**Six-rotor crop-spraying drone, 10 litres**

**Who needs it**
- Farm machinery dealers sell it on to spraying contractors, for small, steep or wet plots where a tractor can't go.
- One contractor carries it in a van, fills it at the field edge and flies many short sorties a day.

**Ratings**
- 10 litres (10 kg) of liquid.
- 12 minutes in the air per charge, at no more than 3.1 kW.
- 44.4 V supply. Dealers already stock chargers for 22.2 V packs.
- Up to 98 N from each rotor; together at least twice the take-off weight.
- Spray 1.5 litres a minute over a 4 m swath.

**Size and mass**
- 16 kg at most with batteries and an empty tank.
- 2.1 m at most across the blade tips.
- 600 mm at most standing, so that filling and battery changes are done kneeling.
- Folded, it fits a 750 mm cube on a van shelf.

**Use**
- Fold, unfold and change batteries without tools.
- Fill from a can with a 35 mm spout; drain and rinse without taking the tank out.
- Showers, dust, spray drift and water-based pesticides, at 0 to 40 °C.

**Cost and volume**
- 200 a year.
- Build cost €4,000 with batteries; €40,000 for all tooling.

**Maker**
- A small machine-building firm with its own machining, sheet-metal work, welding and assembly. Outside suppliers cover castings, forgings, extrusions, all common plastics and rubber processes, composites, electronics, springs and surface treatment.

---

**What the brief asks in numbers**

I estimate 16.0 kg with batteries (bought units 7.8, aluminium 5.0, other pieces 2.3, screws, leads and hoses 0.9), so 26.0 kg or 255 N at take-off. Each rotor hovers at 42.5 N. The worst arm load is 98 N at the rotor.

**Decisions**

1. **Propellers of 600 mm, on a 1,300 mm motor circle.** Ideal hover power is 42.5 × √(42.5 / (2 × 1.2 × 0.283)) = 336 W a rotor. At 59% overall efficiency, six take 3.42 kW, which is too much. Propellers of 500 mm would need 4.1 kW, or 820 Wh in 12 minutes. Neighbouring tips clear each other by 50 mm, and the span is 1,900 mm. The propellers must grow to 660 mm on a 1,420 mm circle, and the machine, longer arms included, must lose 1 kg: 3,420 × (25 / 26)^1.5 × 600 / 660 = 2,930 W. The span is then 2,080 mm and the folded height about 718; full thrust then asks 2.7 × 660 / 600 = 2.97 N·m of a motor that peaks at 3, so the motor must be tested and the arm loads worked out.

2. **Two 16 Ah packs in series.** Hover alone takes 3,420 × 0.2 = 684 Wh; the packs hold 44.4 × 16 = 710 Wh. Twice the weight asks 3,420 × 2^1.5 / 44.4 = 218 A, under the packs' 240 A. All six rotors at 98 N would ask about 270 A, so a current sensor lets the flight controller limit the sum.

3. **Liquid below, batteries above, electronics between.** The tank hangs between the legs, so a leak falls clear of the boards. A tank on top would drip on them and raise the centre of mass. The packs lie on the deck under a hinged canopy, where a hand reaches their straps and plugs.

4. **Arms that fold down.** Folded sideways, a mount's tip would lie √(194² + 496²) = 533 mm from the centre, over 1,060 mm across. Folded up, the arms would stand over 850 mm high. Folded down 85 degrees, the machine is about 660 mm across and 658 high. The price is that the mount tips then reach 150 mm below the feet. Legs 150 mm longer would avoid this but break the 600 mm standing limit. So a cross-shaped stand comes in the box, 170 mm high, with a seat for each foot. Its beams, 20 mm wide and of folded aluminium sheet, run from foot to foot, between the folded arms and clear of the nozzles.

5. **A hinge that thrust closes.** The 5 mm pin lies 15.5 mm under the arm's axis, and the faces meet at least 25.5 mm above it. Thrust gives 98 × 0.456 = 44.7 N·m, so the faces and the pin carry up to 1,750 N: 45 MPa in double shear. With the pin on top, the latch would carry that force. Here it holds only the arm's weight, about 1 kg at 0.45 m: 9.81 × 0.45 / 0.037 = 120 N at rest, so I chose a thumb latch with a small spring. A landing at three times the weight makes it 360 N, for which hook and spring must still be worked out.

6. **Arm tubes 30 × 1 mm, aluminium.** Bending at the socket's mouth is 98 × 403 / 639 = 62 MPa. The tube also houses the leads, with a loose coil for the fold.

7. **A body of two 2 mm aluminium plates, 36 mm apart.** An arm's moment becomes a couple of 98 × 0.491 / 0.038 = 1,270 N in the plates. Carbon plates of equal thickness would save about 0.4 kg of the kilogram that must go, at a price still to be set against the cost aim; the rest, and what longer arms and blades add, must still be found.

8. **Direct drive and folding blades.** Hover is at 6,000 × √(42.5 / 98) = 3,950 rpm and asks about 3,420 / 6 × 0.85 / 414 = 1.17 N·m, with the motor at 85%; full speed asks 1.17 × 98 / 42.5 = 2.7. The bought motor gives 1.5 rated and 3 peak, on two 6800 bearings. A 44 g blade pulls about 2,110 N at full speed. An M5 screw clamps its 8 mm sleeve between yoke and strap. If the sleeve slips, the screw takes half the pull at each end: 1,055 / 14.2 = 74 MPa in shear. Blades are pressed from carbon fibre and epoxy, in two moulds that 2,400 a year repay. In PA6-GF30 the twelve would weigh 65 g less, but their necks would reach an estimated 27 MPa at full speed, against about 30 for moist nylon in fatigue.

9. **Two spinning-disc nozzles, 1,322 mm apart under the side arms.** Pressure nozzles need no motors, but they tie droplet size to flow; a disc sets it by its own speed. Half the pump's full flow asks 0.0292 × 1,047 × 0.018² = 0.0099 N·m at 10,000 rpm; the disc motor gives 0.012. Each stalk folds 80 degrees under its arm; left plumb, its nozzle would reach 13 mm below the mount's tip and carry the folded machine when it is off its stand. Disc-spring friction of about 2 × 330 × 0.25 × 0.0063 = 1.0 N·m holds it: its weight, an estimated 0.2 kg at 0.14 m, asks 0.27 at most.

10. **Legs of 16 × 2 mm tube, bent outward.** The feet stand about 405 × 390 mm apart. Landing at three times the weight puts 191 N on each foot, 119 mm outside its leg: 191 × 119 / 275 = 83 MPa in the plain tube, and about 96 at the cross bar's screw hole. The hole's edge sees up to three times the stress around it, and the machine lands many times a day, so the leg's fatigue life must be calculated before release. A 2.5 mm wall would lower the 83 and 96 MPa to 73 and 85, but the four legs would weigh 74 g more, which the carbon blades have used up. Two cross bars tie the legs and carry the tank.

11. **A rotationally moulded HDPE tank.** At 200 a year a blow mould would take too much of the tooling budget. Neck, cap and outlet are turned, without moulds. A sump outlet and a three-way cock drain the tank in place.

**Leads and hoses**
- Each pack has a 300 A fuse and an anti-spark plug; pulling a plug cuts all drives. Each arm has an 80 A fuse.
- The motor controllers' supply and signal leads run inside the tubes and cross the hinge through slit bushes.
- Hoses stay outside body, arms and mounts. Hose and nozzle lead cross the stalk's hinge along its axis, so folding twists them.

**How the pieces are made**
- Milled aluminium: hinge roots, sockets, latches, motor mounts, yokes, tees, leg holders, mast feet, stalk eyes.
- Laser-cut aluminium: plates, lids, straps, pump plate, canopy catch, stand.
- Sawn tube: arms, bars, stalks, masts. Bent tube: legs.
- Turned: hinge pins, mast heads, stalk feet, nozzle parts, discs, tank fittings.
- Routed phenolic laminate: side panels and tray.
- Vacuum-formed ASA: canopy. Printed PA12: its turn button.
- Pressed carbon fibre and epoxy, each round its brass bush: blades.
- Made by suppliers: coiled latch springs, cut foam and rubber pads and seals, two circuit boards.
- Bought: motors, controllers, batteries, pump, valves, flowmeter, sensors, receivers, fasteners.

**Order of assembly**
1. Screw roots, spacers and leg holders to the lower plate; fit boards and flight controller.
2. Build each arm aside. Lead its loom through the root, pin the arm, fit its latch and plug it in.
3. Stand the panels in their slots, close the deck and screw down the main leads through its hatch.
4. Hang the nozzles, then fit tank, legs, bars and pump; tie the hoses and test with water.
5. Fit batteries, canopy and masts, then the propellers.

For service, both boards come out through the deck's hatch. The tank comes out only with one pair of legs removed.

**Check against the brief**
- 10 litres: about 11.5 litres inside by estimate; to be tested.
- 12 minutes at 3.1 kW: missed as drawn, at 3.42 kW and 96% of the charge by calculation, or 3.50 kW and 99% with pump and disc motors running; to be tested with the larger propellers.
- 44.4 V from 22.2 V packs: met.
- 98 N a rotor, and twice the weight: 2.1 times within the current limit by calculation; to be tested.
- 1.5 l/min: the pump is rated at 3.5; to be tested with the hoses. 4 m swath: to be tested.
- 16 kg: 16.0 estimated, with nothing in hand; to be weighed. Take-off is 1 kg over the 25 kg at which many air rules change, and each further kilogram costs about 200 W in hover.
- Span 2.1 m: met, 1.90, or 2.08 with the larger propellers. Standing 600 mm: met, 508.
- Folded in 750 mm: met, about 660 × 678 on its stand, or 670 × 738 with the longer arms and a stand 60 mm taller.
- No tools: met. Every spare pack is supplied with its own fuse and plug. With its blades turned back, the machine is lifted onto its stand before the arms are folded or opened, so that nobody holds 16 kg over their hands. The stand keeps the folded arms 20 mm off the floor; the longer arms, which reach 210 mm below the feet, need one 230 mm high.
- 35 mm spout: met; the strainer is 41 mm wide at its mouth and 37 at its floor.
- Drain and rinse in place: draining met; rinsing to be tested, since the tank has flat ledges over the bars. The hose from its outlet dips about 15 mm below the cock and keeps a few millilitres, so the cock must sit at least 16 mm lower.
- Weather and chemicals: to be tested. The motors are open, the canopy's seal is interrupted at its hinges, and liquid touches anodised aluminium in the nozzle bases. 0 to 40 °C isn't shown: cold packs give less charge and hot, thin air asks more power, so the flight time is to be worked out at both ends.
- €4,000 and €40,000: not costed; pieces and moulds must be priced before release. Aluminium plates, turned fittings and the rotational mould serve both limits.

Other weak spots: the blade neck reaches an estimated 31 MPa at full speed. Carbon fibre and epoxy bears several times this stress, but the neck's thickest ribs may hold voids. A thrown blade can kill: the first ones must be cut open and others tested above full speed. They will cost more than nylon ones. An arm dropped freely dents its folded stop slightly; the stop needs a rubber buffer, which isn't in the model yet.

**Too heavy for its propellers, and not yet safe to fly**

The model that follows still has the small propellers, the short arms, no stand, and the extra kilogram, and its carbon blades are untested. All of these hold up its release.

design.py (build123d, millimetres) builds the pieces and their assembly, and ends with product, the parts list, where each made piece names the folder of its shop programs. Its other words: bodies: what moves as one, the first standing still; joins: how the copies of a body hold; joints: a tree, each at 0 in the pose drawn; stops: copies that meet at the end of a range; springs: their two ends; cables: drawn only; order: each copy with the way it comes from, and how far; show: about six seconds of the product at work; carries: the load of its use; yearly: how many are made in a year; spec: the ratings, loads, sizes and flows of such a product; drives: what moves each axis; tools: tool points with their payload; balances: it walks, flies, swims or balances. Part 1 of 4:

FILE: design.py
"""Six-rotor crop sprayer, 10 litres: folding arms, folding propellers, two centrifugal nozzles."""
import functools
import itertools
import math

from build123d import *


# Threads: pitch and clearance hole
PITCH = {2: 0.4, 3: 0.5, 4: 0.7, 5: 0.8, 6: 1, 8: 1.25}
CLEAR = {2: 2.4, 3: 3.4, 4: 4.5, 5: 5.3}
SINK_D = 6.9  # takes the head of ISO 10642 M3
G14_D, G14_PITCH, G14_CORE = 13.16, 1.337, 11.8  # G1/4 pipe thread
PEG_HOLE, LEG_HOLE = 3.2, 4.2  # close clearance, where a screw pegs a tube
LEAD_IN = 0.5
LARGE_WASHER = (3.2, 9, 0.8)  # ISO 7093 M3
RUBBER_GRIP = 0.4  # what a rubber plug or bush is larger than its hole

# Layout
ARMS = range(6)
ARM_STEP = 60
ARM_Z = 360
HINGE_R = 200  # the face where root and socket meet
MOTOR_R = 650
RED_ARMS, GREY_ARMS = (4, 5), (0, 1, 2, 3)
SPRAY_ARMS, PLAIN_ARMS = (0, 3), (1, 2, 4, 5)
PROP_ANGLES = (87, 153, 37, 87, 150, 34)

# Body
PLATE_T, BODY_GAP = 2, 36
PLATE_R, PLATE_SEAT = 186, 46  # to an arm's edge; its width
PLATE_BREAK, BROKEN_RIM = 0.3, 40  # chamfer on the edges that a hand, lead or strap meets, and the shortest rim that takes it
FLOOR_Z = ARM_Z - BODY_GAP / 2  # top of the lower plate
BELLY_Z = FLOOR_Z - PLATE_T
CEILING_Z = ARM_Z + BODY_GAP / 2
DECK_Z = CEILING_Z + PLATE_T
SIDES = [ARM_STEP * k + ARM_STEP / 2 for k in ARMS]
SPACER_R, SPACER_D = 156, 6
PANEL_R, PANEL_L, PANEL_T = 168, 152, 1.5
TAB_X, TAB_L, TAB_H, TAB_PLAY, TAB_RELIEF = 40, 12, 1.8, 0.2, 2.6
HATCH, HATCH_TAIL, HATCH_R = (122, 140), (80, 113), 4  # both boards come out through it
PANEL_LEADS, GROMMET_HOLE, GROMMET_BORE = {"pump": 50, "flow": -50, "level": -28}, 16, 4  # a grommet for each lead; its plug passes the hole
LAMP_X, LAMP_D = 24, 10
DRAIN_R, DRAIN_D = 145, 4
AERIAL_AT, AERIAL_D, AERIAL_L, AERIAL_THREAD = (147, 56), 8, 50, 6

# Hinge root, from the hinge face on the arm's axis
ROOT_L, ROOT_W, ROOT_CHANNEL, CHANNEL_END, CHANNEL_R = 70, 35, 19, -17, 5.5
HEAD_L, HEAD_W, HEAD_TOP, HEAD_R = 13.7, 46, 19.5, 10
ROOT_ROW = 13.5
ROOT_TOP_X, ROOT_BOTTOM_X = (-62, -48, -34, -20), (-62, -20)
ROOT_TAP = {3: 7, 4: 9.5}
ROOT_WINDOW_X, ROOT_WINDOW = -41, (32, 13)
PIVOT_X, PIVOT_Z, PIVOT_D, KNUCKLE_R = -6, -15.5, 5, 5.8
OPEN_LAND_Z, FOLD_LAND = 10, 2  # where the two stop lands begin; between them the root is relieved to clear the socket
FORK_W, FORK_BACK, FORK_TOP, FORK_R = 28.2, -14.5, -9.5, 2.1
RIDGE_L, RIDGE_W, RIDGE_TOP = 5, 22, 22.5
WAY_D, WAY_Z, WAY_RELIEF = 18, 3, (21, 3)  # cable way through the hinge, and its counterbore in both faces
BUSH_BORE, BUSH_FLANGE, BUSH_BARB, ROOT_BUSH_L, SOCKET_BUSH_L = 15, (20.6, 2.7), 0.4, 18.7, 4.1
LOOM_D, LOOM_CLIP, LOOM_R, LOOM_H = 10, (14, 16, 1.5), 116, 8  # an arm's sleeved leads, and the clip that anchors them
FOLD = 85  # folded and off its stand, the machine rests on the tips of its six motor mounts, and the motors lean clear of the floor
PIN_PLAY, PIN_HEAD, PIN_GROOVE, PIN_END = 0.04, (8, 1.5), (4, 0.8), 1.5

# Tube sleeves, alike on socket and motor mount: the tube is bonded in and pegged by screws
TUBE_D, TUBE_WALL, GRIP = 30, 1, 40
SLIP = 0.2  # play of drawn tube in its socket
BARREL_D, RIB_R, RIB_H, BLEND_R = 35, 19, 7, 5.2
PEG_X, COLLAR_PEG_X, CROWN_X = (16,), (7, 16), (8, 24)  # screws at the socket's sides, the mount's sides and its top, from the mouth

# Arm socket and latch
FLANGE_L, FLANGE_TOP, FLANGE_BOTTOM, FLANGE_R = 7, 23, -22, (14, 4)
SOCKET_L = FLANGE_L + GRIP
TONGUE_W, TONGUE_R = 26, 5.5
PLINTH_W, PLINTH_Z, EAR_END, EAR_TOP, EAR_GAP = 22, 18.2, 20, 25.5, 12.4
LATCH_X, LATCH_Z, LATCH_PIN = 15, 22, 3
LATCH_T, LATCH_WAIST, LATCH_END, PAD_W, PAD_L = 3, 12, 45, 30, 9
HOOK_L, HOOK_Z, HOOK_PLAY, HOOK_RAMP = 5, 20.2, 0.1, 3.8
LATCH_BOSS, LATCH_BOSS_Z = 7, 19.2
LATCH_SWING = 9.2
SPRING_X, SPRING_D, SPRING_WIRE, SPRING_FREE, SPRING_COILS = 31, 6, 0.6, 11.5, 4.5
SEAT_D, SEAT_LOW, SEAT_HIGH = 6.5, 17.2, 24.8  # the spring's seats

# Motor mount, from the motor's axis
MOUNT_PLAN = ((-58, 20), (-34, 29), (40, 20))  # x and half width; the tip stands past the motor, as the folded arm's foot
MOUNT_BACK, MOUNT_TIP = MOUNT_PLAN[0][0], MOUNT_PLAN[2][0]
MOUNT_TOP, MOUNT_BOTTOM, MOUNT_STEP_X, MOUNT_STEP_Z = 14, -15, -38, 19
MOUNT_WALL, MOUNT_ROOF, MOUNT_CORNER = 2.5, 3.5, 2
POCKET_X, POCKET_R, REBATE, REBATE_X = (-48, MOUNT_TIP - 9), 5.2, 3, -56
COLLAR_X = -100
TIP_PANEL = (33, 1.5)  # sunk face at the tip: width and depth
VENTS, VENT_X, VENT_STEP, VENT_W, VENT_H, VENT_Z = 10, -18, 4.4, 2.6, 15, -1
MOUNT_WAY, SHAFT_WAY, PHASE_X, PHASE_SLOT = 20, 12, -23, (16, 7)
PLUG_WAY = (10, 22, 3.2)  # window under the motor that passes its MR60 plug
LID_T, LID_PLAY = 3, 0.3
LID_Z = MOUNT_BOTTOM + REBATE
LID_SCREWS = [(x, s * y) for x, y in ((-52, 14), (MOUNT_TIP - 5.5, 12)) for s in (1, -1)]
LID_TAP = 7
ESC_X, ESC_SIZE, ESC_SCREWS = -4.5, (53, 30, 16), [(-25, 9), (-25, -9)]
PHASE_PLUG_AT, PHASE_SOCKET_L, PHASE_PLUG, PHASE_NOSE = (-24, 19), 14, (11, 7.8, 18.6), 7  # MR60, beside the controller
LID_GROMMET_X, LID_GROMMET = -39.5, (12, 3)
SLACK_X, SLACK_R, SLACK_PITCH, SLACK_TURNS = 55, 8, 95, 3  # the loom's loose coil in the tube
TUBE_X = HINGE_R + FLANGE_L
TUBE_L = MOTOR_R + COLLAR_X + GRIP - TUBE_X

# Motor, 6215 class
MOTOR_D, MOTOR_H, MOTOR_BASE = 70, 37, 7
MOTOR_PCD, SHAFT_D, SPIGOT_H = 32, 10, 3
STATOR_D, STATOR_H, STATOR_Z, CARRIER_D = 62, 15, 11.5, 24
MOTOR_BEARINGS = (2, 25)  # two 6800
MOTOR_SCREWS = [(MOTOR_PCD / 2 * math.cos(math.radians(a)), MOTOR_PCD / 2 * math.sin(math.radians(a))) for a in range(45, 360, 90)]

# Propeller, from the motor's top
YOKE_D, YOKE_FLANGE, YOKE_W, WING_TOP, BLOCK_L, BLOCK_TOP = 34, 4.5, 16, 8, 24, 18
YOKE_SCREWS = [(x, y) for x in (6, -6) for y in (11.5, -11.5)]
STRAP_T, STRAP_X, STRAP_TAP = 3, 8, 8
BLADE_R, BLADE_EYE, BLADE_T = 32, 26, 8
BLADE_HEEL, BLADE_BUSH = 2, 10  # what the eye is longer behind the pin, and its moulded-in bush
EYE_BOSS, EYE_RIM, EYE_WEB, EYE_CORNER = 17, 3, 3.5, 0.6  # the heel is cored from both faces to a boss, a rim and a web
CORINGS, CORING_PITCH, CORING_W, CORING_DRAFT = 4, 5.6, 2.2, 1  # the neck keeps its full depth, and is cored from below by lengthwise flutes
CORING_SKIN, CORING_NOSE, CORING_RAMP = 3, 9.8, (80, 100)  # the wall over the flutes, their noses from the pin, and the radii between which they run out
BLADE_PIN, BLADE_WASHER, BLADE_SHIM = 8, 0.8, 0.4  # the sleeve that a blade turns on, the washer over it and the shim under it
BLADE_SPRING = (8.2, 16, 0.6, 1.05)  # DIN 2093 B 16: bore, outside, thickness and free height
WAVE_GAP, WAVE_PRESS = 0.8, 0.2  # the button's spring washer
BLADE_Z = BLOCK_TOP - BLADE_WASHER - BLADE_T / 2  # thrust presses the blade against the strap, and the spring lies under it
BLADE_FOLD = (-120.5, 121)  # until the root meets the yoke
BLADE_ROWS = [  # radius; leading edge y, z; trailing edge y, z; thickness; edge thickness; camber. 8.8 inch pitch
    (44, BLADE_EYE / 2, 0, -BLADE_EYE / 2, 0, BLADE_T, BLADE_T, 0),
    (54, BLADE_EYE / 2, 0.1, -BLADE_EYE / 2, -0.3, BLADE_T, 7.6, 0),
    (64, 14, 2.2, -17, -5, 7.4, 4.6, 0.6),
    (78, 16, 4, -23, -10, 5.6, 1.6, 1.6),
    (96, 18, 5, -25, -11, 4.3, 1, 2.2),
    (150, 19, 3.5, -22, -6.5, 3.4, 1, 2),
    (210, 16, 2.5, -17, -3, 2.7, 1, 1.4),
    (270, 10.5, 1.4, -10.5, -1.4, 2, 1, 0.8),
    (293, 8, 1, -8, -1, 1.6, 1, 0.5),
    (300, 5, 0.6, -5, -0.6, 1.2, 1, 0.2),
]

# Canopy, from its rim
SEAL_T, SEAL_GAP, SEAL_OUT, SEAL_IN = 3, 2, 2, 6
CANOPY_Z, CANOPY_T, CANOPY_R = DECK_Z + SEAL_GAP, 3, 5  # the wall that 4 mm sheet thins to
SHOULDER_H, SHOULDER_RISE, CANOPY_H, ROOF_THINNING = 70, 7, 102, 0.5  # the shoulders rise toward the spine
CANOPY_SIDE, CANOPY_CHEEK, CHEEK_ANGLE = (132, 106), (127, 116), 36  # from the centre, at the rim and at the shoulder
CANOPY_NOSE = (120, 113, 97)  # at the rim, the shoulder and the top
CANOPY_SPINE = (68, 60, 37)  # half width, likewise
NOSE_FLAT = 46  # half width of the front face at the shoulder
NOSE_LEAN = math.degrees(math.atan2(CANOPY_NOSE[0] - CANOPY_NOSE[1], SHOULDER_H))
LEAF_X, LEAF_L, LEAF_W, LEAF_T, LEAF_KNUCKLE, LEAF_HOLES = 39, 30, 18, 1, 4, (9, 13)
CANOPY_AXIS = (0, -CANOPY_NOSE[0] - LEAF_KNUCKLE / 2 / math.cos(math.radians(NOSE_LEAN)), CANOPY_Z)
CANOPY_SWING = 99
CATCH_W, CATCH_T, CATCH_H, CATCH_Z, CATCH_END, CATCH_HOLES = 24, 2, 22, 1.2, 148, (6, 16)
BUTTON_R, BUTTON_HUB, BUTTON_RAMP, BUTTON_LAND = 14, 11, 3.5, 2
BUTTON_L, BUTTON_W, BUTTON_GRIP = 33, 8, (16, 8)  # the lever, and where its fin starts and how high
BUTTON_PIN, BUTTON_TOP = 6, 12  # the sleeve that it turns on
BUTTON_Z = SEAL_GAP + CATCH_Z + CATCH_T

# Blind rivet 3.2 x 8
BLIND_RIVET_D = 3.2  # body diameter
BLIND_RIVET_GRIP = LEAF_T + CANOPY_T + LARGE_WASHER[2]  # the stack
BLIND_RIVET_HEAD = 6.7  # head diameter
BLIND_RIVET_RIM = 0.45  # thickness of the head's rim, over the sheet
BLIND_RIVET_CROWN = 1.3  # height of the head over the sheet
BLIND_RIVET_SINK = 0.0  # depth of the 120 degree countersink, 0 for a dome head
BLIND_RIVET_BULB = 4.6  # diameter of the set blind end
BLIND_RIVET_MANDREL = 2  # mandrel diameter

# Masts
MAST_X, MAST_D, MAST_WALL, MAST_TOP = 152, 6, 1, 116
MAST_FOOT, MAST_POST, MAST_SCREW, MAST_GRIP = (26, 10, 3), (10, 23), 9, 14
MAST_HEAD, MAST_BOSS = (28, 2), (10, 12)
PUCK_D, PUCK_H = 46, 12
MAST_LEAD_Y, MAST_GROMMET = 25, (10, 2.6)  # the receiver's plug passes the hole

# Batteries and electronics
PACK, PACK_R, PACK_PAD = (74, 180, 65), 10, (30, 16, 2)
PACK_PADS = [(x, y) for x in (57, -57) for y in (80, -80)] + [(0, -80)]
PACK_ROOM, PACK_STOP = (76, 185, 67), (24, 8, 10)  # the largest pack that is sold as this size, and the stops at its ends
PACK_STOPS = [(x, s * (PACK_ROOM[1] + PACK_STOP[1]) / 2) for x in (54, -54) for s in (1, -1)]
BELT_Y, BELT_W, BELT_T = 58, 20, 1.2
FUSE, FUSE_Y, FUSE_Z = (22, 52, 22), 21, 46
BELT_SLOT = (BELT_W + 4, 3)
POWER_AT, POWER_BODY, POWER_DEEP, POWER_PLUG_H, POWER_SCREW = (98, -25), (18, 38), 20, 22, 24
PLUS_Y, MINUS_Y = POWER_AT[1] - POWER_BODY[1] / 4, POWER_AT[1] + POWER_BODY[1] / 4  # the poles of both sockets, and of every pack's keyed plug
SOCKET_FACE = POWER_AT[0] - POWER_BODY[0] / 2
MAIN_D, MAIN_Z, LINK_Y, LINK_Z = 8.5, 367, 36, 375  # 6 AWG leads under the deck; the link dips clear of the hatch's edges, and rises over the other leads
CURRENT_SENSOR, SENSOR_WINDOW, CURRENT_OFF, CURRENT_TURN = (12, 22, 22), 13, 19, 45  # on the link, off the left socket's plus pole
LUG_TURNS = (-30, 180)  # plus, minus
TERMINAL_D, TERMINAL_H, TERMINAL_SPIGOT = 14, 10, 8.2
LUG_HOLE, LUG_W, LUG_T, LUG_REACH, LUG_BARREL = 6.4, 12, 2, 24, (7.5, 5.5, 11)  # tube lug 16 mm2, M6
BOARD_T, POST_H, STANDOFF_H = 1.6, 4, 10
BOARD_Z = FLOOR_Z + POST_H
POWER_BOARD_R, ARM_PLUG_R, ARM_PLUG = 58, 44, (32, 16, 8)
ARM_PIN_R, ARM_PIN_PITCH, ARM_PIN_HOLE, BATTERY_HOLE, LEAD_HOLE, BOARD_HOLE = 42, 7.2, 2.7, 8.4, 1.6, 3.2
STACK_SCREWS = [(x, y) for x in (35, -35) for y in (20, -20)]
BATTERY_PADS, CONVERTER_PADS, MODULE_PADS = [(47.5, 27.5), (-47.5, 27.5)], [(-3.9, 56), (3.9, 56)], [(3.9, -56), (-3.9, -56)]  # plus, minus
TRAY, TRAY_Z = (80, 50), BOARD_Z + BOARD_T + STANDOFF_H
PILOT, PILOT_PAD = (56, 44, 15), 3
SPRAY_BOARD, SPRAY_BOARD_Y = (72, 48), 98
SPRAY_SCREWS = [(x, y) for x in (31.5, -31.5) for y in (10, -19.5)]
SPRAY_PORTS = {"supply": (-30, 0), "left disc": (-19, 18.5), "right disc": (19, 18.5), "pump": (30, 0), "flow": (-6.5, 18.5), "level": (6.5, 18.5), "pilot": (0, -19)}
CONVERTER, MODULE, RADIO = ((40, 58, 20), 150, 116), ((28, 40, 12), 330, 105), ((30, 46, 12), 30, 116)  # size, bearing and distance from the centre

# Landing gear
LEG_D, LEG_WALL, LEG_ALONG, LEG_ASIDE = 16, 2, 159, 33
LEG_X = LEG_ALONG * math.cos(math.radians(ARM_STEP)) + LEG_ASIDE * math.sin(math.radians(ARM_STEP))
LEG_Y = LEG_ALONG * math.sin(math.radians(ARM_STEP)) - LEG_ASIDE * math.cos(math.radians(ARM_STEP))
LEG_SPLAY, LEG_BEND, LEG_BEND_R, KNEE_Z = 38, 46, 65, 126
PLUG_HEAD, PLUG_DEEP, PLUG_R = 3, 11, 1.2
SHIN_L = (KNEE_Z - PLUG_R - (LEG_D / 2 - PLUG_R) * math.sin(math.radians(LEG_BEND))) / math.cos(math.radians(LEG_BEND)) - PLUG_HEAD + PLUG_R  # the plug stands on the floor
HOLDER_D, HOLDER_H, HOLDER_T, HOLDER_EAR, HOLDER_LUG, HOLDER_SCREW, HOLDER_PEGS, HOLDER_TAP = 21, 34, 4, 5, (10, 19), 14, (16, 28), 10
LEG_SCREW_L = 25  # through the leg's near wall, it presses the far wall against the holder
LEG_TOP = BELLY_Z - HOLDER_T
LEG_PLACES = [(1, 1), (-1, -1), (-1, 1), (1, -1)]  # two right-handed legs, then two left-handed
BAR_D, BAR_WALL, BAR_Z = 12, 1.5, 200
TEE_W, TEE_H, TEE_L, TEE_FLOOR, TEE_SCREW = 24, 17, 30, 11, 21
BAR_L = 2 * (LEG_X - TEE_FLOOR) - 0.6
RING_X, RING_D, RING_W = 38, 19, 5
BOSS_X, BOSS_D, BOSS_SPIGOT, BOSS_TAP = 54, 16, (12, 9), 10  # the tank is screwed to both bars

# Tank
TANK_T, TANK_TOP, TANK_SILL, TANK_BOTTOM = 3, 333, BAR_Z + RING_D / 2, 140
TANK_SIDE = [(-105, TANK_TOP), (-105, 184), (-38, TANK_BOTTOM), (50, TANK_BOTTOM), (105, 146), (105, TANK_TOP)]  # y, z
TANK_W, TANK_CHINE, TANK_KEEL, TANK_R, TANK_BLEND = 248, 160, 70, 16, 5
TANK_FRONT, TANK_REAR, TANK_MIDDLE, SILL_R = -138, 158, 191, 8
TANK_FACE, TANK_BROW, TANK_BEVEL = 136, 38, 15  # the front's flat middle, and the bevels over and beside it
FILLER_AT, FILLER_TILT, SNOUT_W, SNOUT_L = (0, 246, 331), 25, 102, 92
SNOUT_SIDE = [(120, 313), (120, 220), (250, 236)]  # y, z; its roof lets the air out, and 10 litres stand under the neck
NECK_D, NECK_PITCH, NECK_BORE, NECK_H, NECK_FLANGE, NECK_SPIGOT, NECK_RELIEF = 60, 3, 44, 22, (68, 3), (50, 3), (55.5, 5)
NECK_BEAD, NECK_SEAT = 1.2, (50, 4)  # the rim that seals, and the strainer's seat
STRAINER = (49, 43, 45)  # collar, basket and depth
CAP_D, CAP_H, CAP_T, CAP_SEAL, CAP_RELIEF, CAP_VENT = 70, 21, 3, 2, (61, 5), 6
FLUTES, FLUTE_D, FLUTE_R, FLUTE_H = 12, 10, 38.5, 13
OUTLET_Y, OUTLET_D, OUTLET_H, OUTLET_FLANGE, OUTLET_SPIGOT = -16, 26, 50, (32, 3), (20, 3)
WELD_PLAY = 0.2  # off the spigots of neck and outlet
OUTLET_TAP, OUTLET_WAY, SENSOR_Z, SENSOR_SEAT, SENSOR_FLAT, SENSOR_TURN = 10, 10, -22, 16, 10, 50
SENSOR_H, SENSOR_FLANGE, SENSOR_GROOVE, SENSOR_THREAD = 7, (15, 3), (12, 1.15), 6  # the groove takes an O-ring 8 x 1.5
ELBOW_TURN, ELBOW_DROP, ELBOW_REACH = 70, 15.5, 23.5
TANK_PAD, TANK_PAD_Y = (120, 24, 10), 50

# Pump
PUMP_PLATE_T, PUMP_PLATE_Y, PUMP_PLATE_X, PUMP_PLATE_Z = 2, LEG_Y + TEE_W / 2, (-102, 68), 112
PUMP_AT = (12, PUMP_PLATE_Y + PUMP_PLATE_T, 150)
PUMP_L, PUMP_D, PUMP_AXIS, PUMP_FOOT, PUMP_HEAD = 123, 44, 28, (64, 76, 4), 50
PUMP_SCREWS = [(x + 15, z) for x in (24, -24) for z in (31, -31)]
PUMP_PORTS, PUMP_PORT_L = [(-50, 16), (-50, 40)], 36  # inlet, outlet
METER_AT, METER_D, METER_L, METER_AXIS, METER_SCREW = (-84, PUMP_AT[1], 150), 34, 52, 14, 12
BRANCH_H, BRANCH_L = 14, 40
COCK_AT, COCK_D, COCK_AXIS, COCK_H, COCK_PORT, COCK_BORE, COCK_PLUG, COCK_LEVER = (20, PUMP_AT[1], 90), 24, 13, 24, (14, 26), 6, 14, 26
COCK_FLANGE, COCK_SCREWS = (36, 3), [(13, 13), (-13, 13)]
HOSE_D, HOSE_DIP, ARM_TIE_X, LEG_TIE_Z, LEG_TIE_TURN = 6, 30, (280, 515), 268, 45  # the hoses run up the rear legs, and low behind the side arms
TIE_W, TIE_T = 2.5, 1

# Nozzles
STALK_X, STALK_D, STALK_WALL, STALK_TOP = 11, 14, 1, ARM_Z + LID_Z - LID_T
STALK_FOOT, STALK_BOSS, STALK_PCD, STALK_PIVOT = (32, 5), (19, 22), 25.5, 14
STALK_FOLD = 80  # a stalk folds in under its arm, on the same sleeve, spring and washers as a blade
FOOT_STOP, FOOT_CHAMFER = 8.5, 4.5  # the foot's stop face over the pivot, and the chamfer that the eye's shoulder swings round
FOOT_CHEEK = BLADE_T + BLADE_WASHER - STALK_D / 2  # the face that the eye is pressed against, from the stalk's axis
EYE_D, EYE_BORE, EYE_LAND, EYE_SHOULDER = 16, BLADE_PIN + 0.1, 4, (10.5, 14.5)  # the stalk's eye, its two stop lands, and its shoulder under the pivot
EYE_SPIGOT, STALK_PIN = (STALK_D - 2 * STALK_WALL - SLIP, 24), 3
STALK_SCREWS = [(STALK_PCD / 2 * math.cos(math.radians(a)), STALK_PCD / 2 * math.sin(math.radians(a))) for a in (0, 120, 240)]
NOZZLE_Z, NOZZLE_D, NOZZLE_H, NOZZLE_R, NOZZLE_GRIP = 145, 42, 28, 6, 10
STALK_PRESS, HEAD_SEAT = 0.08, (9, 17.5)  # the stalk is pressed in; the cross screw's counterbores
STALK_Z = NOZZLE_Z + NOZZLE_H - NOZZLE_GRIP
STALK_L = STALK_TOP - STALK_PIVOT - EYE_SHOULDER[1] - STALK_Z
TIE_Z = (192, 256)
SKIRT_D, SKIRT_T, SKIRT_CHAMFER = 47, 7, 3
SPINNER_D, SPINNER_H, SPINNER_SCREW, SPINNER_ROOM = 24, 16, 8, (25, 16.5)
SPINNER_HUB, SPINNER_HEX, SPINNER_THREAD, HUB_PLAY = 6, (4, 3.3), 6, 0.6  # the shaft: shoulder, hexagon and M3 end
FEED_R, FEED_D, DROP_R, BARB_SEAT, FEED_SEAL = 16.5, 2.5, 7, (11, 23), (5, 0.8)
GALLERY_Z, BARB_THREAD, BARB_TAP, NOZZLE_TAP, PLUG_TAP = -4, 5, 9.5, 10, 7
VALVE_D, VALVE_H, VALVE_HEX, VALVE_THREAD = 12, 30, (8, 5.5), 8
VALVE_ROOM, VALVE_FLOOR, VALVE_SEAT, VALVE_LIFT, POPPET = 9, 8, 21, 2.5, (4.6, 7)
DISC_LEAD, LEAD_NOTCH, NOTCH_ANGLE = 3, (4, 3.2), 60  # the lead leaves by one notch in the rim, and the other drains
NOZZLE_PLUG, NOZZLE_PLUG_Z = (9.5, 32), 250  # M8 plug and socket behind the stalk
NOZZLE_SCREWS = [(FEED_R * math.cos(math.radians(a)), FEED_R * math.sin(math.radians(a))) for a in (0, 120, 240)]
DISC_D, DISC_T, DISC_GAP, DISC_CHAMFER = 36, 8, 2.5, 3
DISC_HEX, DISC_RECESS = SPINNER_HEX[0] + 0.05, (10, 4.5)  # the recess takes washer and lock nut
GROOVES, GROOVE_R, GROOVE_W, GROOVE_DEEP = 18, 9, 1.5, 0.8

UP, DOWN = (Align.CENTER, Align.CENTER, Align.MIN), (Align.CENTER, Align.CENTER, Align.MAX)
SIGNS = (1, -1)


def polar(r, angle, aside=0):
    c, s = math.cos(math.radians(angle)), math.sin(math.radians(angle))
    return (r * c - aside * s, r * s + aside * c)


def aim(at, way):
    """A place whose z points along way."""
    return Plane(origin=at, z_dir=way).location


def both_sides(half):
    """An outline that is symmetric about x, from its upper half."""
    return [(x, -y) for x, y in half] + list(half)[::-1]


def outline(points, mode=Mode.ADD):
    turn = sum(a[0] * b[1] - a[1] * b[0] for a, b in zip(points, [*points[1:], points[0]]))
    return Polygon(*(points if turn > 0 else points[::-1]), align=None, mode=mode)


def box(x, y, z, mode=Mode.ADD):
    """A block between limits; a single number is a width about the centre."""
    x, y, z = [v if isinstance(v, tuple) else (-v / 2, v / 2) for v in (x, y, z)]
    with Locations((sum(x) / 2, sum(y) / 2, sum(z) / 2)):
        Box(abs(x[1] - x[0]), abs(y[1] - y[0]), abs(z[1] - z[0]), mode=mode)


def bore(d, depth, lead_in=0):
    """A hole down from the present places."""
    Cylinder(d / 2, depth, align=DOWN, mode=Mode.SUBTRACT)
    if lead_in:
        Cone(d / 2, d / 2 + lead_in, lead_in, align=DOWN, mode=Mode.SUBTRACT)


def tapped(m, depth):
    """A blind tapped hole, drilled three pitches deeper."""
    bore(m, depth)
    bore(m - PITCH[m], depth + 3 * PITCH[m])


def near(shapes, *points):
    return [shapes.sort_by_distance(p)[0] for p in points]


def turned(points):
    """A solid of revolution about z through (radius, z) points."""
    with BuildPart() as part:
        with BuildSketch(Plane.XZ):
            outline(points)
        revolve(axis=Axis.Z)
    return part.part


def tube(d, wall, length):
    with BuildPart() as part:
        with BuildSketch():
            Circle(d / 2)
            Circle(d / 2 - wall, mode=Mode.SUBTRACT)
        extrude(amount=length)
    return part.part


def slab(size, radius):
    with BuildPart() as part:
        with BuildSketch():
            RectangleRounded(size[0], size[1], radius)
        extrude(amount=size[2])
    return part.part


# ---------------------------------------------------------------- body

def root_holes(rows):
    return [polar(HINGE_R + x, ARM_STEP * k, s * ROOT_ROW) for k in ARMS for x in rows for s in SIGNS]


SPACERS = [polar(SPACER_R, a) for a in SIDES]
HOLDER_SCREWS = [(sx * x, sy * y) for sx, sy in LEG_PLACES for x, y in [polar(LEG_ALONG, ARM_STEP, -LEG_ASIDE - HOLDER_SCREW)]]
MAST_SCREWS = [(s * MAST_X + t * MAST_SCREW, 0) for s in SIGNS for t in SIGNS]
POWER_SCREWS = [(s * POWER_AT[0], POWER_AT[1] + t * POWER_SCREW) for s in SIGNS for t in SIGNS]
LEAF_SCREWS = [(s * LEAF_X + t * LEAF_HOLES[0], CANOPY_AXIS[1] + LEAF_HOLES[1]) for s in SIGNS for t in SIGNS]
SPRAY_POSTS = [(x, y + SPRAY_BOARD_Y) for x, y in SPRAY_SCREWS]
AERIALS = [(s * AERIAL_AT[0], AERIAL_AT[1]) for s in SIGNS]
UPPER_HOLES = {CLEAR[3]: root_holes(ROOT_TOP_X) + SPACERS + MAST_SCREWS + POWER_SCREWS + LEAF_SCREWS, MAST_GROMMET[0]: [(s * MAST_X, MAST_LEAD_Y) for s in SIGNS]}
LOWER_HOLES = {CLEAR[3]: SPACERS + STACK_SCREWS + SPRAY_POSTS, CLEAR[4]: root_holes(ROOT_BOTTOM_X) + HOLDER_SCREWS,
               DRAIN_D: [polar(DRAIN_R, a) for a in SIDES], AERIAL_THREAD + 0.3: AERIALS}


def plate_sketch(holes):
    with BuildSketch() as plan:
        outline([polar(PLATE_R, ARM_STEP * k, s * PLATE_SEAT / 2) for k in ARMS for s in (-1, 1)])
        fillet(plan.vertices(), 3)
        with Locations(*[Pos(*polar(PANEL_R, a, s * TAB_X)) * Rot(0, 0, a + 90) for a in SIDES for s in SIGNS]):
            SlotCenterToCenter(TAB_L, PANEL_T + TAB_PLAY, mode=Mode.SUBTRACT)
        for d, places in holes.items():
            with Locations(*places):
                Circle(d / 2, mode=Mode.SUBTRACT)
    return plan.sketch


def plate_edges(plate):
    """On both faces: the outline, the hatch, the sockets' windows and the straps' slots."""
    faces = plate.faces().sort_by(Axis.Z)
    return [edge for face in (faces[0], faces[-1]) for wire in face.wires() if wire.length > BROKEN_RIM for edge in wire.edges()]


def make_upper_plate():
    with BuildPart() as plate:
        with BuildSketch():
            add(plate_sketch(UPPER_HOLES))
            with BuildSketch(mode=Mode.SUBTRACT) as hatch:
                Rectangle(*HATCH)
                Rectangle(*HATCH_TAIL, align=(Align.CENTER, Align.MIN))
                fillet(hatch.vertices(), HATCH_R)
            with GridLocations(2 * PACK[0] + BELT_T, 2 * BELT_Y, 2, 2):
                SlotOverall(*BELT_SLOT, rotation=90, mode=Mode.SUBTRACT)
            with Locations(*[(s * POWER_AT[0], POWER_AT[1]) for s in SIGNS]):
                RectangleRounded(POWER_BODY[0] + 0.4, POWER_BODY[1] + 0.4, 2, mode=Mode.SUBTRACT)
        extrude(amount=PLATE_T)
        chamfer(plate_edges(plate), PLATE_BREAK)
    return plate.part


def make_lower_plate():
    with BuildPart() as plate:
        extrude(plate_sketch(LOWER_HOLES), amount=PLATE_T)
        chamfer(plate_edges(plate), PLATE_BREAK)
    return plate.part


def make_side_panel():
    with BuildPart() as panel:
        with BuildSketch():
            Rectangle(PANEL_L, BODY_GAP - TAB_PLAY)
            with GridLocations(2 * TAB_X, 0, 2, 1):
                Rectangle(TAB_L, BODY_GAP + 2 * TAB_H)
            with Locations(*[(s * TAB_X + t * (TAB_L + TAB_RELIEF) / 2, u * (BODY_GAP - TAB_PLAY) / 2) for s in SIGNS for t in SIGNS for u in SIGNS]):
                Circle(TAB_RELIEF / 2, mode=Mode.SUBTRACT)  # cutter relief
        extrude(amount=PANEL_T)
    return panel.part


def make_rear_panel():
    with BuildPart() as panel:
        add(make_side_panel())
        with Locations(*[(-x, 0, PANEL_T) for x in PANEL_LEADS.values()]):
            bore(GROMMET_HOLE, PANEL_T)
        with Locations((-LAMP_X, 0, PANEL_T)):
            bore(LAMP_D + 0.2, PANEL_T)
    return panel.part


# ---------------------------------------------------------------- folding joint

def make_hinge_root():
    pivot = Vector(PIVOT_X, PIVOT_Z)
    brow, heel = (pivot + Vector(*polar(KNUCKLE_R, angle)) for angle in (0, -FOLD))
    land = pivot + Vector(*polar(-PIVOT_X, -FOLD, -FOLD_LAND))
    stop = (-HEAD_L, land.Y - (land.X + HEAD_L) / math.tan(math.radians(FOLD)))  # the folded socket lies on this slope
    with BuildPart() as root:
        with BuildSketch(Plane.XZ):
            with BuildLine():
                Polyline(heel, land, stop, (-HEAD_L, HEAD_TOP), (0, HEAD_TOP), (0, OPEN_LAND_Z), brow)
                RadiusArc(brow, heel, KNUCKLE_R)
            make_face()
        extrude(amount=HEAD_W / 2, both=True)
        fillet(root.edges().filter_by(Axis.X).group_by(Axis.Z)[-1], HEAD_R)
        box((-RIDGE_L, 0), RIDGE_W, (HEAD_TOP, RIDGE_TOP))
        with BuildSketch(Plane.XY.offset(-BODY_GAP / 2)):
            with Locations((-(ROOT_L + HEAD_L) / 2, 0)):
                Rectangle(ROOT_L - HEAD_L, ROOT_W)
            with Locations((CHANNEL_END - ROOT_L / 2, 0)):
                RectangleRounded(ROOT_L, ROOT_CHANNEL, CHANNEL_R, mode=Mode.SUBTRACT)
        extrude(amount=BODY_GAP)
        with BuildSketch(Plane.XY.offset(FORK_TOP)):
            with Locations((0, 0)):
                RectangleRounded(-2 * FORK_BACK, FORK_W, FORK_R)
        extrude(amount=-BODY_GAP, mode=Mode.SUBTRACT)
        with BuildSketch(Plane.XZ):
            with Locations((ROOT_WINDOW_X, 0)):
                SlotOverall(*ROOT_WINDOW)
        extrude(amount=ROOT_W, both=True, mode=Mode.SUBTRACT)
        with Locations(aim((0, 0, WAY_Z), (1, 0, 0))):
            bore(WAY_D, ROOT_L / 3)
            bore(*WAY_RELIEF, LEAD_IN)
        with Locations(aim((PIVOT_X, HEAD_W / 2, PIVOT_Z), (0, 1, 0))):
            bore(PIVOT_D, HEAD_W, 0.3)
        for m, rows, s in ((3, ROOT_TOP_X, 1), (4, ROOT_BOTTOM_X, -1)):
            with Locations(*[aim((x, t * ROOT_ROW, s * BODY_GAP / 2), (0, 0, s)) for x in rows for t in SIGNS]):
                tapped(m, ROOT_TAP[m])
    return root.part


def barrel_sketch(ribs, plinth=False):
    """A sleeve's section, with a flat rib for screws toward each of these angles."""
    r, corner = BARREL_D / 2, Vector(RIB_R, RIB_H / 2)
    touch = polar(r, math.degrees(math.atan2(corner.Y, corner.X) + math.acos(r / corner.length)))
    with BuildSketch() as section:
        Circle(r)
        with Locations(*[Rot(0, 0, angle) for angle in ribs]):
            outline(both_sides([touch, (corner.X, corner.Y)]))
        if plinth:
            Rectangle(PLINTH_W, EAR_TOP, align=(Align.CENTER, Align.MIN))
            fillet(near(section.vertices(), *[(s * PLINTH_W / 2, math.sqrt(r * r - PLINTH_W ** 2 / 4), 0) for s in SIGNS]), BLEND_R)
    return section.sketch


def sleeve_cuts(mouth, way, pegs):
    """Bore and side screws of a sleeve whose mouth at x = mouth looks along way."""
    with Locations(aim((mouth, 0, 0), (way, 0, 0))):
        bore(TUBE_D + SLIP, GRIP, LEAD_IN)
    with Locations(*[aim((mouth - way * x, RIB_R, 0), (0, 1, 0)) for x in pegs]):
        bore(3, 2 * RIB_R)


def make_arm_socket():
    with BuildPart() as socket:
        with BuildSketch(Plane.YZ) as flange:
            with Locations((0, (FLANGE_TOP + FLANGE_BOTTOM) / 2)):
                Rectangle(HEAD_W, FLANGE_TOP - FLANGE_BOTTOM)
            fillet(flange.vertices().group_by(Axis.Y)[-1], FLANGE_R[0])
            fillet(flange.vertices().group_by(Axis.Y)[0], FLANGE_R[1])
        extrude(amount=FLANGE_L)
        extrude(Plane.YZ.offset(FLANGE_L) * barrel_sketch((0, 180), plinth=True), amount=GRIP, dir=(1, 0, 0))
        box((PIVOT_X, 0), TONGUE_W, (PIVOT_Z - TONGUE_R, PIVOT_Z + TONGUE_R))
        with Locations(Pos(PIVOT_X, 0, PIVOT_Z) * Rot(90, 0, 0)):
            Cylinder(TONGUE_R, TONGUE_W)
        with Locations(aim((PIVOT_X, TONGUE_W / 2, PIVOT_Z), (0, 1, 0))):
            bore(PIVOT_D, TONGUE_W, 0.3)
        box((EAR_END, SOCKET_L), HEAD_W, (PLINTH_Z, EAR_TOP), Mode.SUBTRACT)
        box((0, SOCKET_L), EAR_GAP, (FLANGE_TOP, EAR_TOP), Mode.SUBTRACT)
        with BuildSketch(Plane.XY.offset(PLINTH_Z)):
            with Locations((FLANGE_L + GRIP / 2, 0)):
                RectangleRounded(GRIP, EAR_GAP, FORK_R)
        extrude(amount=EAR_TOP, mode=Mode.SUBTRACT)
        with Locations((SPRING_X, 0, PLINTH_Z)):
            bore(SEAT_D, PLINTH_Z - SEAT_LOW)
        with Locations(aim((LATCH_X, PLINTH_W / 2, LATCH_Z), (0, 1, 0))):
            bore(LATCH_PIN - 0.02, PLINTH_W)  # press fit for the dowel
        with Locations(aim((0, 0, WAY_Z), (-1, 0, 0))):
            bore(WAY_D, FLANGE_L)
            bore(*WAY_RELIEF, LEAD_IN)
        sleeve_cuts(SOCKET_L, 1, PEG_X)
    return socket.part


def make_latch():
    hook = -RIDGE_L - HOOK_PLAY
    nose, wide, waist = hook - HOOK_L, PLINTH_W / 2, LATCH_WAIST / 2
    front, back = FLANGE_L - 3.2, EAR_END + 2.5  # the waist's fillets stay clear of the ears over the whole swing
    with BuildPart() as latch:
        with BuildSketch(Plane.XY.offset(FLANGE_TOP)) as plan:
            outline(both_sides([(nose, wide), (front, wide), (front, waist), (back, waist), (back, wide), (LATCH_END - PAD_L, wide), (LATCH_END - 2, PAD_W / 2), (LATCH_END, PAD_W / 2)]))
            fillet(near(plan.vertices(), *[(x, s * y, 0) for x, y in ((front, waist), (back, waist), (LATCH_END - PAD_L, wide)) for s in SIGNS]), FORK_R)
        extrude(amount=LATCH_T)
        box((nose, hook), PLINTH_W, (HOOK_Z, FLANGE_TOP))
        box((hook, -RIDGE_L / 2), PLINTH_W, (RIDGE_TOP, FLANGE_TOP))  # the spring seats this land on the ridge
        chamfer(near(latch.edges(), (nose, 0, HOOK_Z)), HOOK_RAMP)  # the ramp lifts the hook over the ridge as the arm is raised
        box((LATCH_X - LATCH_BOSS / 2, LATCH_X + LATCH_BOSS / 2), LATCH_WAIST, (LATCH_BOSS_Z, FLANGE_TOP))
        with Locations(aim((LATCH_X, waist, LATCH_Z), (0, 1, 0))):
            bore(LATCH_PIN + 0.1, LATCH_WAIST)
        with Locations(aim((SPRING_X, 0, FLANGE_TOP), (0, 0, -1))):
            bore(SEAT_D, SEAT_HIGH - FLANGE_TOP)
    return latch.part


def make_latch_spring():
    return tube(SPRING_D, SPRING_WIRE, SEAT_HIGH - SEAT_LOW)


CLIP_Z = -HEAD_W - 0.15
PIN_TIP = CLIP_Z - PIN_GROOVE[1] - PIN_END


def make_hinge_pin():
    r, head, groove = (PIVOT_D - PIN_PLAY) / 2, PIN_HEAD[0] / 2, PIN_GROOVE[0] / 2  # the groove takes DIN 6799 4
    return turned([(0, PIN_HEAD[1]), (head, PIN_HEAD[1]), (head, 0), (r, 0), (r, CLIP_Z), (groove, CLIP_Z), (groove, PIN_TIP + PIN_END),
                   (r, PIN_TIP + PIN_END), (r, PIN_TIP + LEAD_IN), (r - LEAD_IN, PIN_TIP), (0, PIN_TIP)])


# ---------------------------------------------------------------- arm

TUBE_HOLES = [GRIP - x for x in PEG_X] + [TUBE_L - GRIP + x for x in COLLAR_PEG_X]
CROWN_HOLES = [TUBE_L - GRIP + x for x in CROWN_X]


def make_arm_tube():
    with BuildPart() as arm:
        add(tube(TUBE_D, TUBE_WALL, TUBE_L))
        with Locations(*[aim((0, TUBE_D / 2, z), (0, 1, 0)) for z in TUBE_HOLES]):
            bore(PEG_HOLE, TUBE_D)
        with Locations(*[aim((-TUBE_D / 2, 0, z), (-1, 0, 0)) for z in CROWN_HOLES]):
            bore(PEG_HOLE, TUBE_D / 2)
    return arm.part


def mount_half_width(x):
    (x0, y0), (x1, y1) = MOUNT_PLAN[:2] if x < MOUNT_PLAN[1][0] else MOUNT_PLAN[1:]
    return y0 + (y1 - y0) * (x - x0) / (x1 - x0)


def mount_sketch(inset, back, tip, radius):
    """The mount's plan, set in from its sides and cut to length."""
    with BuildSketch() as plan:
        outline(both_sides([(x, mount_half_width(x) - inset) for x in (back, MOUNT_PLAN[1][0], tip)]))
        fillet(plan.vertices(), radius)
    return plan.sketch


def rebate_sketch():
    return mount_sketch(MOUNT_WALL, REBATE_X, MOUNT_TIP + 10, POCKET_R)


def tip_sketch():
    with BuildSketch() as plan:
        with Locations((MOUNT_TIP - TIP_PANEL[1] + POCKET_R + 1, 0)):
            RectangleRounded(2 * POCKET_R + 2, TIP_PANEL[0], POCKET_R)
    return plan.sketch


VENT_PLACES = [VENT_X + VENT_STEP * i for i in range(VENTS)]

def make_motor_mount():
    floor = Plane.XY.offset(MOUNT_BOTTOM)
    with BuildPart() as mount:
        with BuildSketch(floor) as plan:
            outline(both_sides(MOUNT_PLAN))
            fillet(plan.vertices().filter_by(lambda v: v.X > MOUNT_BACK), MOUNT_CORNER)
        extrude(amount=MOUNT_STEP_Z - MOUNT_BOTTOM)
        box((MOUNT_STEP_X, MOUNT_TIP), MOTOR_D, (MOUNT_TOP, MOUNT_STEP_Z), Mode.SUBTRACT)
        extrude(Plane.YZ.offset(COLLAR_X) * barrel_sketch((0, 90, 180)), amount=MOUNT_BACK - COLLAR_X, dir=(1, 0, 0))
        extrude(floor * mount_sketch(MOUNT_WALL, *POCKET_X, POCKET_R), amount=MOUNT_TOP - MOUNT_ROOF - MOUNT_BOTTOM, mode=Mode.SUBTRACT)
        extrude(floor * rebate_sketch(), amount=REBATE, mode=Mode.SUBTRACT)
        extrude(floor * tip_sketch(), amount=MOUNT_TOP - MOUNT_ROOF - MOUNT_BOTTOM, mode=Mode.SUBTRACT)
        with BuildSketch(Plane.XZ):
            with Locations(*[(x, VENT_Z) for x in VENT_PLACES]):
                SlotOverall(VENT_H, VENT_W, rotation=90)
        extrude(amount=MOTOR_D / 2, both=True, mode=Mode.SUBTRACT)
        with BuildSketch(Plane.XY.offset(MOUNT_TOP)):
            Circle(SHAFT_WAY / 2)
            with Locations(*MOTOR_SCREWS):
                Circle(CLEAR[4] / 2)
            with Locations((PHASE_X, 0)):
                RectangleRounded(*PLUG_WAY)
        extrude(amount=-MOUNT_ROOF, mode=Mode.SUBTRACT)
        with Locations(aim((COLLAR_X, 0, 0), (-1, 0, 0))):
            bore(MOUNT_WAY, POCKET_X[0] + 1 - COLLAR_X)
        with Locations(*[aim((x, y, LID_Z), (0, 0, -1)) for x, y in LID_SCREWS]):
            tapped(3, LID_TAP)
        sleeve_cuts(COLLAR_X, -1, COLLAR_PEG_X)
        with Locations(*[(COLLAR_X + x, 0, RIB_R) for x in CROWN_X]):
            bore(3, RIB_R)
    return mount.part


def make_mount_lid():
    with BuildPart() as lid:
        with BuildSketch():
            add(mount_sketch(MOUNT_WALL + LID_PLAY, REBATE_X + LID_PLAY, MOUNT_TIP - TIP_PANEL[1], POCKET_R))
            with Locations(*LID_SCREWS, *ESC_SCREWS):
                Circle(CLEAR[3] / 2, mode=Mode.SUBTRACT)
        extrude(amount=LID_T)
    return lid.part


def make_nozzle_lid():
    with BuildPart() as lid:
        add(make_mount_lid())
        with Locations((LID_GROMMET_X, 0, LID_T)):
            bore(LID_GROMMET[0], LID_T)
        with Locations(*[(STALK_X + x, y, LID_T) for x, y in STALK_SCREWS]):
            bore(CLEAR[3], LID_T, (SINK_D - CLEAR[3]) / 2)
    return lid.part


# ---------------------------------------------------------------- motor and propeller

def make_motor_base():
    with BuildPart() as base:
        add(turned([(SHAFT_D / 2 + 1, 0), (28, 0), (32, MOTOR_BASE - 2), (32, MOTOR_BASE), (CARRIER_D / 2, MOTOR_BASE), (CARRIER_D / 2, 30), (9.5, 30),
                    (9.5, MOTOR_BEARINGS[1]), (8.5, MOTOR_BEARINGS[1]), (8.5, MOTOR_BEARINGS[0] + 5), (9.5, MOTOR_BEARINGS[0] + 5), (9.5, MOTOR_BEARINGS[0]), (SHAFT_D / 2 + 1, MOTOR_BEARINGS[0])]))
        with BuildSketch():
            with PolarLocations(-PHASE_X, 4):
                SlotOverall(*PHASE_SLOT, rotation=90)
            with Locations(*MOTOR_SCREWS):
                Circle(2)
        extrude(amount=MOTOR_BASE, mode=Mode.SUBTRACT)
    return base.part


def make_motor_stator():
    with BuildPart() as stator:
        with Locations((0, 0, STATOR_Z + STATOR_H / 2)):
            Cylinder(STATOR_D / 2, STATOR_H)
            Cylinder(STATOR_D / 2 - 1.5, STATOR_H + 6)  # end turns
            Cylinder(CARRIER_D / 2, MOTOR_H, mode=Mode.SUBTRACT)
            with PolarLocations(STATOR_D / 2 - 5, 24, 7.5):
                Box(12, 1.2, MOTOR_H, mode=Mode.SUBTRACT)
    return stator.part


def make_motor_bell():
    r, lip = MOTOR_D / 2, MOTOR_H - 6
    with BuildPart() as bell:
        add(turned([(0, 0.5), (SHAFT_D / 2, 0.5), (SHAFT_D / 2, 30), (6.4, 30), (6.4, lip), (STATOR_D / 2 + 0.4, lip), (STATOR_D / 2 + 0.4, MOTOR_BASE + 0.5), (r - 1, MOTOR_BASE + 0.5), (r - 1, lip),
                    (r, lip), (r, MOTOR_H - 3), (r - 3.5, MOTOR_H), (SHAFT_D / 2, MOTOR_H), (SHAFT_D / 2, MOTOR_H + SPIGOT_H), (0, MOTOR_H + SPIGOT_H)]))
        with Locations((0, 0, lip - 0.8)):
            with PolarLocations(r - 2, 12):
                Box(6, 11, 1.6, mode=Mode.SUBTRACT)  # cooling air leaves under the cap
        with Locations(*[(x, y, MOTOR_H) for x, y in YOKE_SCREWS]):
            bore(3, MOTOR_H - lip)
    return bell.part


def make_motor_bearing():
    return tube(19, (19 - SHAFT_D) / 2 - 0.02, 5)


def make_speed_controller():
    with BuildPart() as esc:
        add(slab(ESC_SIZE, 2))
        with Locations((6, 0, ESC_SIZE[2])):
            with GridLocations(4.4, 0, 8, 1):
                Box(2.4, ESC_SIZE[1], 4, align=DOWN, mode=Mode.SUBTRACT)  # fins
        with Locations(*[aim((x - ESC_X, y, 0), (0, 0, -1)) for x, y in ESC_SCREWS]):
            bore(3, 6)
        (x, y), (_, wide, high) = PHASE_PLUG_AT, PHASE_PLUG
        box((x - ESC_X - PHASE_SOCKET_L, x - ESC_X), (ESC_SIZE[1] / 2 - 2, y + wide / 2), (0, high))  # the motor's socket
        with Locations((x - ESC_X, y, high / 2)):
            add(phase_nose(0), mode=Mode.SUBTRACT)
    return esc.part


def phase_nose(grip):
    with BuildPart() as nose:
        box((-PHASE_NOSE, 0), PHASE_PLUG[1] - 2 + grip, PHASE_PLUG[2] - 2 + grip)
        chamfer(nose.edges().filter_by(Axis.X).group_by(Axis.Z)[-1], 1.5)  # the key
    return nose.part


def make_motor_plug():
    with BuildPart() as plug:
        box((0, PHASE_PLUG[0]), PHASE_PLUG[1], PHASE_PLUG[2] - 0.4)
        add(phase_nose(0.04))  # its sprung contacts grip
    return plug.part


def make_yoke():
    with BuildPart() as yoke:
        with BuildSketch() as flange:
            Circle(YOKE_D / 2)
            SlotCenterToCenter(2 * BLADE_R, YOKE_W)
            fillet(near(flange.vertices(), *[(s * YOKE_D / 2, t * YOKE_W / 2, 0) for s in SIGNS for t in SIGNS]), BLEND_R)
        extrude(amount=YOKE_FLANGE)
        with BuildSketch():
            SlotCenterToCenter(2 * BLADE_R, YOKE_W)
        extrude(amount=WING_TOP)
        box(BLOCK_L, YOKE_W, (WING_TOP, BLOCK_TOP))
        with Locations(aim((0, 0, 0), (0, 0, -1))):
            bore(SHAFT_D + 0.1, SPIGOT_H + 0.5, LEAD_IN)
        with Locations(*[(x, y, YOKE_FLANGE) for x, y in YOKE_SCREWS]):
            bore(CLEAR[3], YOKE_FLANGE)
        with Locations(*[(s * BLADE_R, 0, WING_TOP) for s in SIGNS]):
            bore(5, WING_TOP)
        with Locations(*[(s * STRAP_X, 0, BLOCK_TOP) for s in SIGNS]):
            tapped(3, STRAP_TAP)
    return yoke.part


def make_yoke_strap():
    with BuildPart() as strap:
        with BuildSketch():
            SlotCenterToCenter(2 * BLADE_R, YOKE_W)
            with GridLocations(2 * BLADE_R, 0, 2, 1):
                Circle(CLEAR[5] / 2, mode=Mode.SUBTRACT)
            with GridLocations(2 * STRAP_X, 0, 2, 1):
                Circle(CLEAR[3] / 2, mode=Mode.SUBTRACT)
            with GridLocations(39, 0, 2, 1):
                SlotOverall(11, 6, mode=Mode.SUBTRACT)
        extrude(amount=STRAP_T)
    return strap.part


def blade_stations(count=27):
    """Rows close together, on curves through BLADE_ROWS that never overshoot them."""
    rows = BLADE_ROWS
    rates = [[(v - u) / (b[0] - a[0]) for u, v in zip(a, b)] for a, b in zip(rows, rows[1:])]
    slopes = [[1] + [0] * 7, *([2 * p * q / (p + q) if p * q > 0 else 0 for p, q in zip(a, b)] for a, b in zip(rates, rates[1:])), rates[-1]]
    out = []
    for i in range(count):
        f = i / (count - 1)
        r = rows[0][0] + (rows[-1][0] - rows[0][0]) * (f - 0.11 * math.sin(2 * math.pi * f))
        k = max(j for j in range(len(rows) - 1) if rows[j][0] <= r + 1e-6)
        h = rows[k + 1][0] - rows[k][0]
        t = (r - rows[k][0]) / h
        out.append([(1 + 2 * t) * (1 - t) ** 2 * a + t * (1 - t) ** 2 * h * p + t * t * (3 - 2 * t) * b + t * t * (t - 1) * h * q
                    for a, b, p, q in zip(rows[k], rows[k + 1], slopes[k], slopes[k + 1])])
    return out


def blade_point(row, side, u):
    """On a station's upper face (1), lower face (-1) or mean line (0), at the share u of its chord."""
    r, y0, z0, y1, z1, thick, edge, camber = row
    swell = 3.07 * u ** 0.6 * (1 - u) ** 1.1
    return Vector(r - BLADE_R, y0 + (y1 - y0) * u, z0 + (z1 - z0) * u + 4 * camber * u * (1 - u) + side * (edge + (thick - edge) * swell) / 2)


def blade_curve(row, side):
    """A station's upper or lower face, from the leading edge back."""
    steps = [0, 0.06, 0.16, 0.3, 0.5, 0.75, 1]
    return Edge.make_spline([blade_point(row, side, u) for u in steps], parameters=steps)


@functools.cache
def blade_body():
    sections = []
    for row in blade_stations():
        top, bottom = blade_curve(row, 1), blade_curve(row, -1)
        sections.append(Wire([top, Edge.make_line(top @ 1, bottom @ 1), bottom, Edge.make_line(bottom @ 0, top @ 0)]))
    with BuildPart() as body:
        add(Solid.make_loft(sections))
        with BuildSketch():
            with Locations((-BLADE_HEEL, 0)):
                Circle(BLADE_EYE / 2)
                Rectangle(BLADE_ROWS[0][0] - BLADE_R + BLADE_HEEL, BLADE_EYE, align=(Align.MIN, Align.CENTER))
            Circle(BLADE_BUSH / 2, mode=Mode.SUBTRACT)
        extrude(amount=BLADE_T / 2, both=True)
        with BuildSketch(Plane.XY.offset(EYE_WEB / 2), Plane.XY.offset(-EYE_WEB / 2 - BLADE_T)):
            with Locations((-BLADE_HEEL, 0)):
                Circle(BLADE_EYE / 2 - EYE_RIM)
                Rectangle(EYE_RIM, BLADE_EYE - 2 * EYE_RIM, align=(Align.MIN, Align.CENTER))
            Circle(EYE_BOSS / 2, mode=Mode.SUBTRACT)
            with Locations((EYE_RIM - BLADE_HEEL, 0)):
                Rectangle(BLADE_EYE, BLADE_EYE, align=(Align.MIN, Align.CENTER), mode=Mode.SUBTRACT)
            fillet(vertices().group_by(Axis.X)[-1], EYE_CORNER)
        extrude(amount=BLADE_T, mode=Mode.SUBTRACT)
    return body.part


def blade_flute(y):
    """A round-floored groove under the neck, which follows the twist from the boss outward."""
    r, lean = CORING_W / 2, math.tan(math.radians(CORING_DRAFT))
    flank = Vector(polar(r, CORING_DRAFT)) - (0, r)
    mouth = flank + (BLADE_T * lean, -BLADE_T)
    with BuildSketch(Plane.YZ) as section:
        with BuildLine():
            ThreePointArc((-flank.X, flank.Y), (0, 0), flank)
            Polyline(flank, mouth, (-mouth.X, mouth.Y), (-flank.X, flank.Y))
        make_face()
    start, end = CORING_RAMP
    floor = [blade_point(row, 1, (y - row[1]) / (row[3] - row[1])) - (0, 0, CORING_SKIN * (1 + max(row[0] - start, 0) / (end - start)))
             for row in blade_stations() if row[0] < end]
    nose = Pos(math.sqrt(CORING_NOSE ** 2 - y ** 2), y, floor[0].Z)
    with BuildPart() as flute:
        with BuildLine() as path:
            Spline(nose.position, *floor, tangents=[(1, 0, 0), floor[-1] - floor[-2]])
        sweep(nose * section.sketch.face(), path.line)
        revolve(nose * section.sketch.face().split(Plane.ZX), Axis(nose), 180)
    return flute.part


@functools.cache
def blade_flutes():
    return [blade_flute(CORING_PITCH * (i - (CORINGS - 1) / 2)) for i in range(CORINGS)]


@functools.cache
def make_ccw_blade():
    with BuildPart() as blade:
        add(blade_body())
        add(blade_flutes(), mode=Mode.SUBTRACT)
    return blade.part


def make_cw_blade():
    with BuildPart() as blade:
        add(mirror(make_ccw_blade(), Plane.XZ, mode=Mode.PRIVATE))
    return blade.part


def make_blade_bush():
    bore_r, r = BLADE_PIN / 2 + 0.04, BLADE_BUSH / 2
    return turned([(bore_r, -BLADE_T / 2), (r, -BLADE_T / 2), (r, BLADE_T / 2), (bore_r, BLADE_T / 2)])


def make_blade_spring():
    hole, d, t, free = BLADE_SPRING
    return turned([(hole / 2, 0), (d / 2, free - t), (d / 2, free), (hole / 2, t)])


# ---------------------------------------------------------------- canopy and masts

def facet(a, b, c):
    """The plane through three points, looking away from the canopy's middle."""
    a, b, c = Vector(a), Vector(b), Vector(c)
    normal = (b - a).cross(c - a).normalized()
    return Plane(origin=a, z_dir=normal if normal.dot(a - Vector(0, 0, 30)) > 0 else -normal)


def leaning(angle, low, high):
    """A facet that looks along angle, from (distance, height) to (distance, height)."""
    return facet((*polar(low[0], angle), low[1]), (*polar(low[0], angle, 10), low[1]), (*polar(high[0], angle), high[1]))


@functools.cache
def canopy_body(inset, below=0):
    """The canopy filled: a low body over the batteries, and the spine across it."""
    levels = (0, SHOULDER_H, CANOPY_H)
    nose, spine = list(zip(CANOPY_NOSE, levels)), list(zip(CANOPY_SPINE, levels))
    eave, valley = (CANOPY_SIDE[1], SHOULDER_H), (CANOPY_SPINE[1], SHOULDER_H + SHOULDER_RISE)
    low = [Plane.XY.offset(valley[1] + 2)] + [leaning(a, eave, valley) for a in (0, 180)]
    low += [leaning(a, *zip(CANOPY_SIDE, levels)) for a in (0, 180)] + [leaning(a, (CANOPY_NOSE[0] - 6, 0), (CANOPY_NOSE[1] - 6, SHOULDER_H)) for a in (90, 270)]
    low += [leaning(a + s * CHEEK_ANGLE, *zip(CANOPY_CHEEK, levels)) for a in (0, 180) for s in SIGNS]
    high = [Plane.XY.offset(CANOPY_H + ROOF_THINNING * bool(inset))] + [leaning(a, *line[i:i + 2]) for line, angles in ((nose, (90, 270)), (spine, (0, 180))) for a in angles for i in (0, 1)]
    high += [facet((s * (CANOPY_SPINE[0] - 4), t * CANOPY_NOSE[0], 0), (s * NOSE_FLAT, t * CANOPY_NOSE[1], SHOULDER_H), (s * CANOPY_SPINE[1], t * (CANOPY_NOSE[1] - 4), SHOULDER_H)) for s in SIGNS for t in SIGNS]
    bodies = []
    for facets in (low, high):
        with BuildPart() as block:
            box(400, 400, (-below - 2 * CANOPY_R, 2 * CANOPY_H))
            for plane in facets:
                split(bisect_by=plane.offset(-CANOPY_R), keep=Keep.BOTTOM)
            offset(amount=CANOPY_R - inset, kind=Kind.ARC)
            split(bisect_by=Plane.XY.offset(-below), keep=Keep.TOP)
        bodies.append(block.part)
    with BuildPart() as body:
        add(bodies)
    return body.part


def on_nose(x, up, end):
    """A place on the canopy's front (-1) or rear (1) face, looking out."""
    y, z = polar(up, 90 + NOSE_LEAN)
    return aim((x, end * (CANOPY_NOSE[0] + y), z), (0, end * math.cos(math.radians(NOSE_LEAN)), math.sin(math.radians(NOSE_LEAN))))


CANOPY_HOLES = [on_nose(x, LEAF_HOLES[1], -1) for x, _ in LEAF_SCREWS] + [on_nose(s * CATCH_HOLES[0], CATCH_HOLES[1], 1) for s in SIGNS]
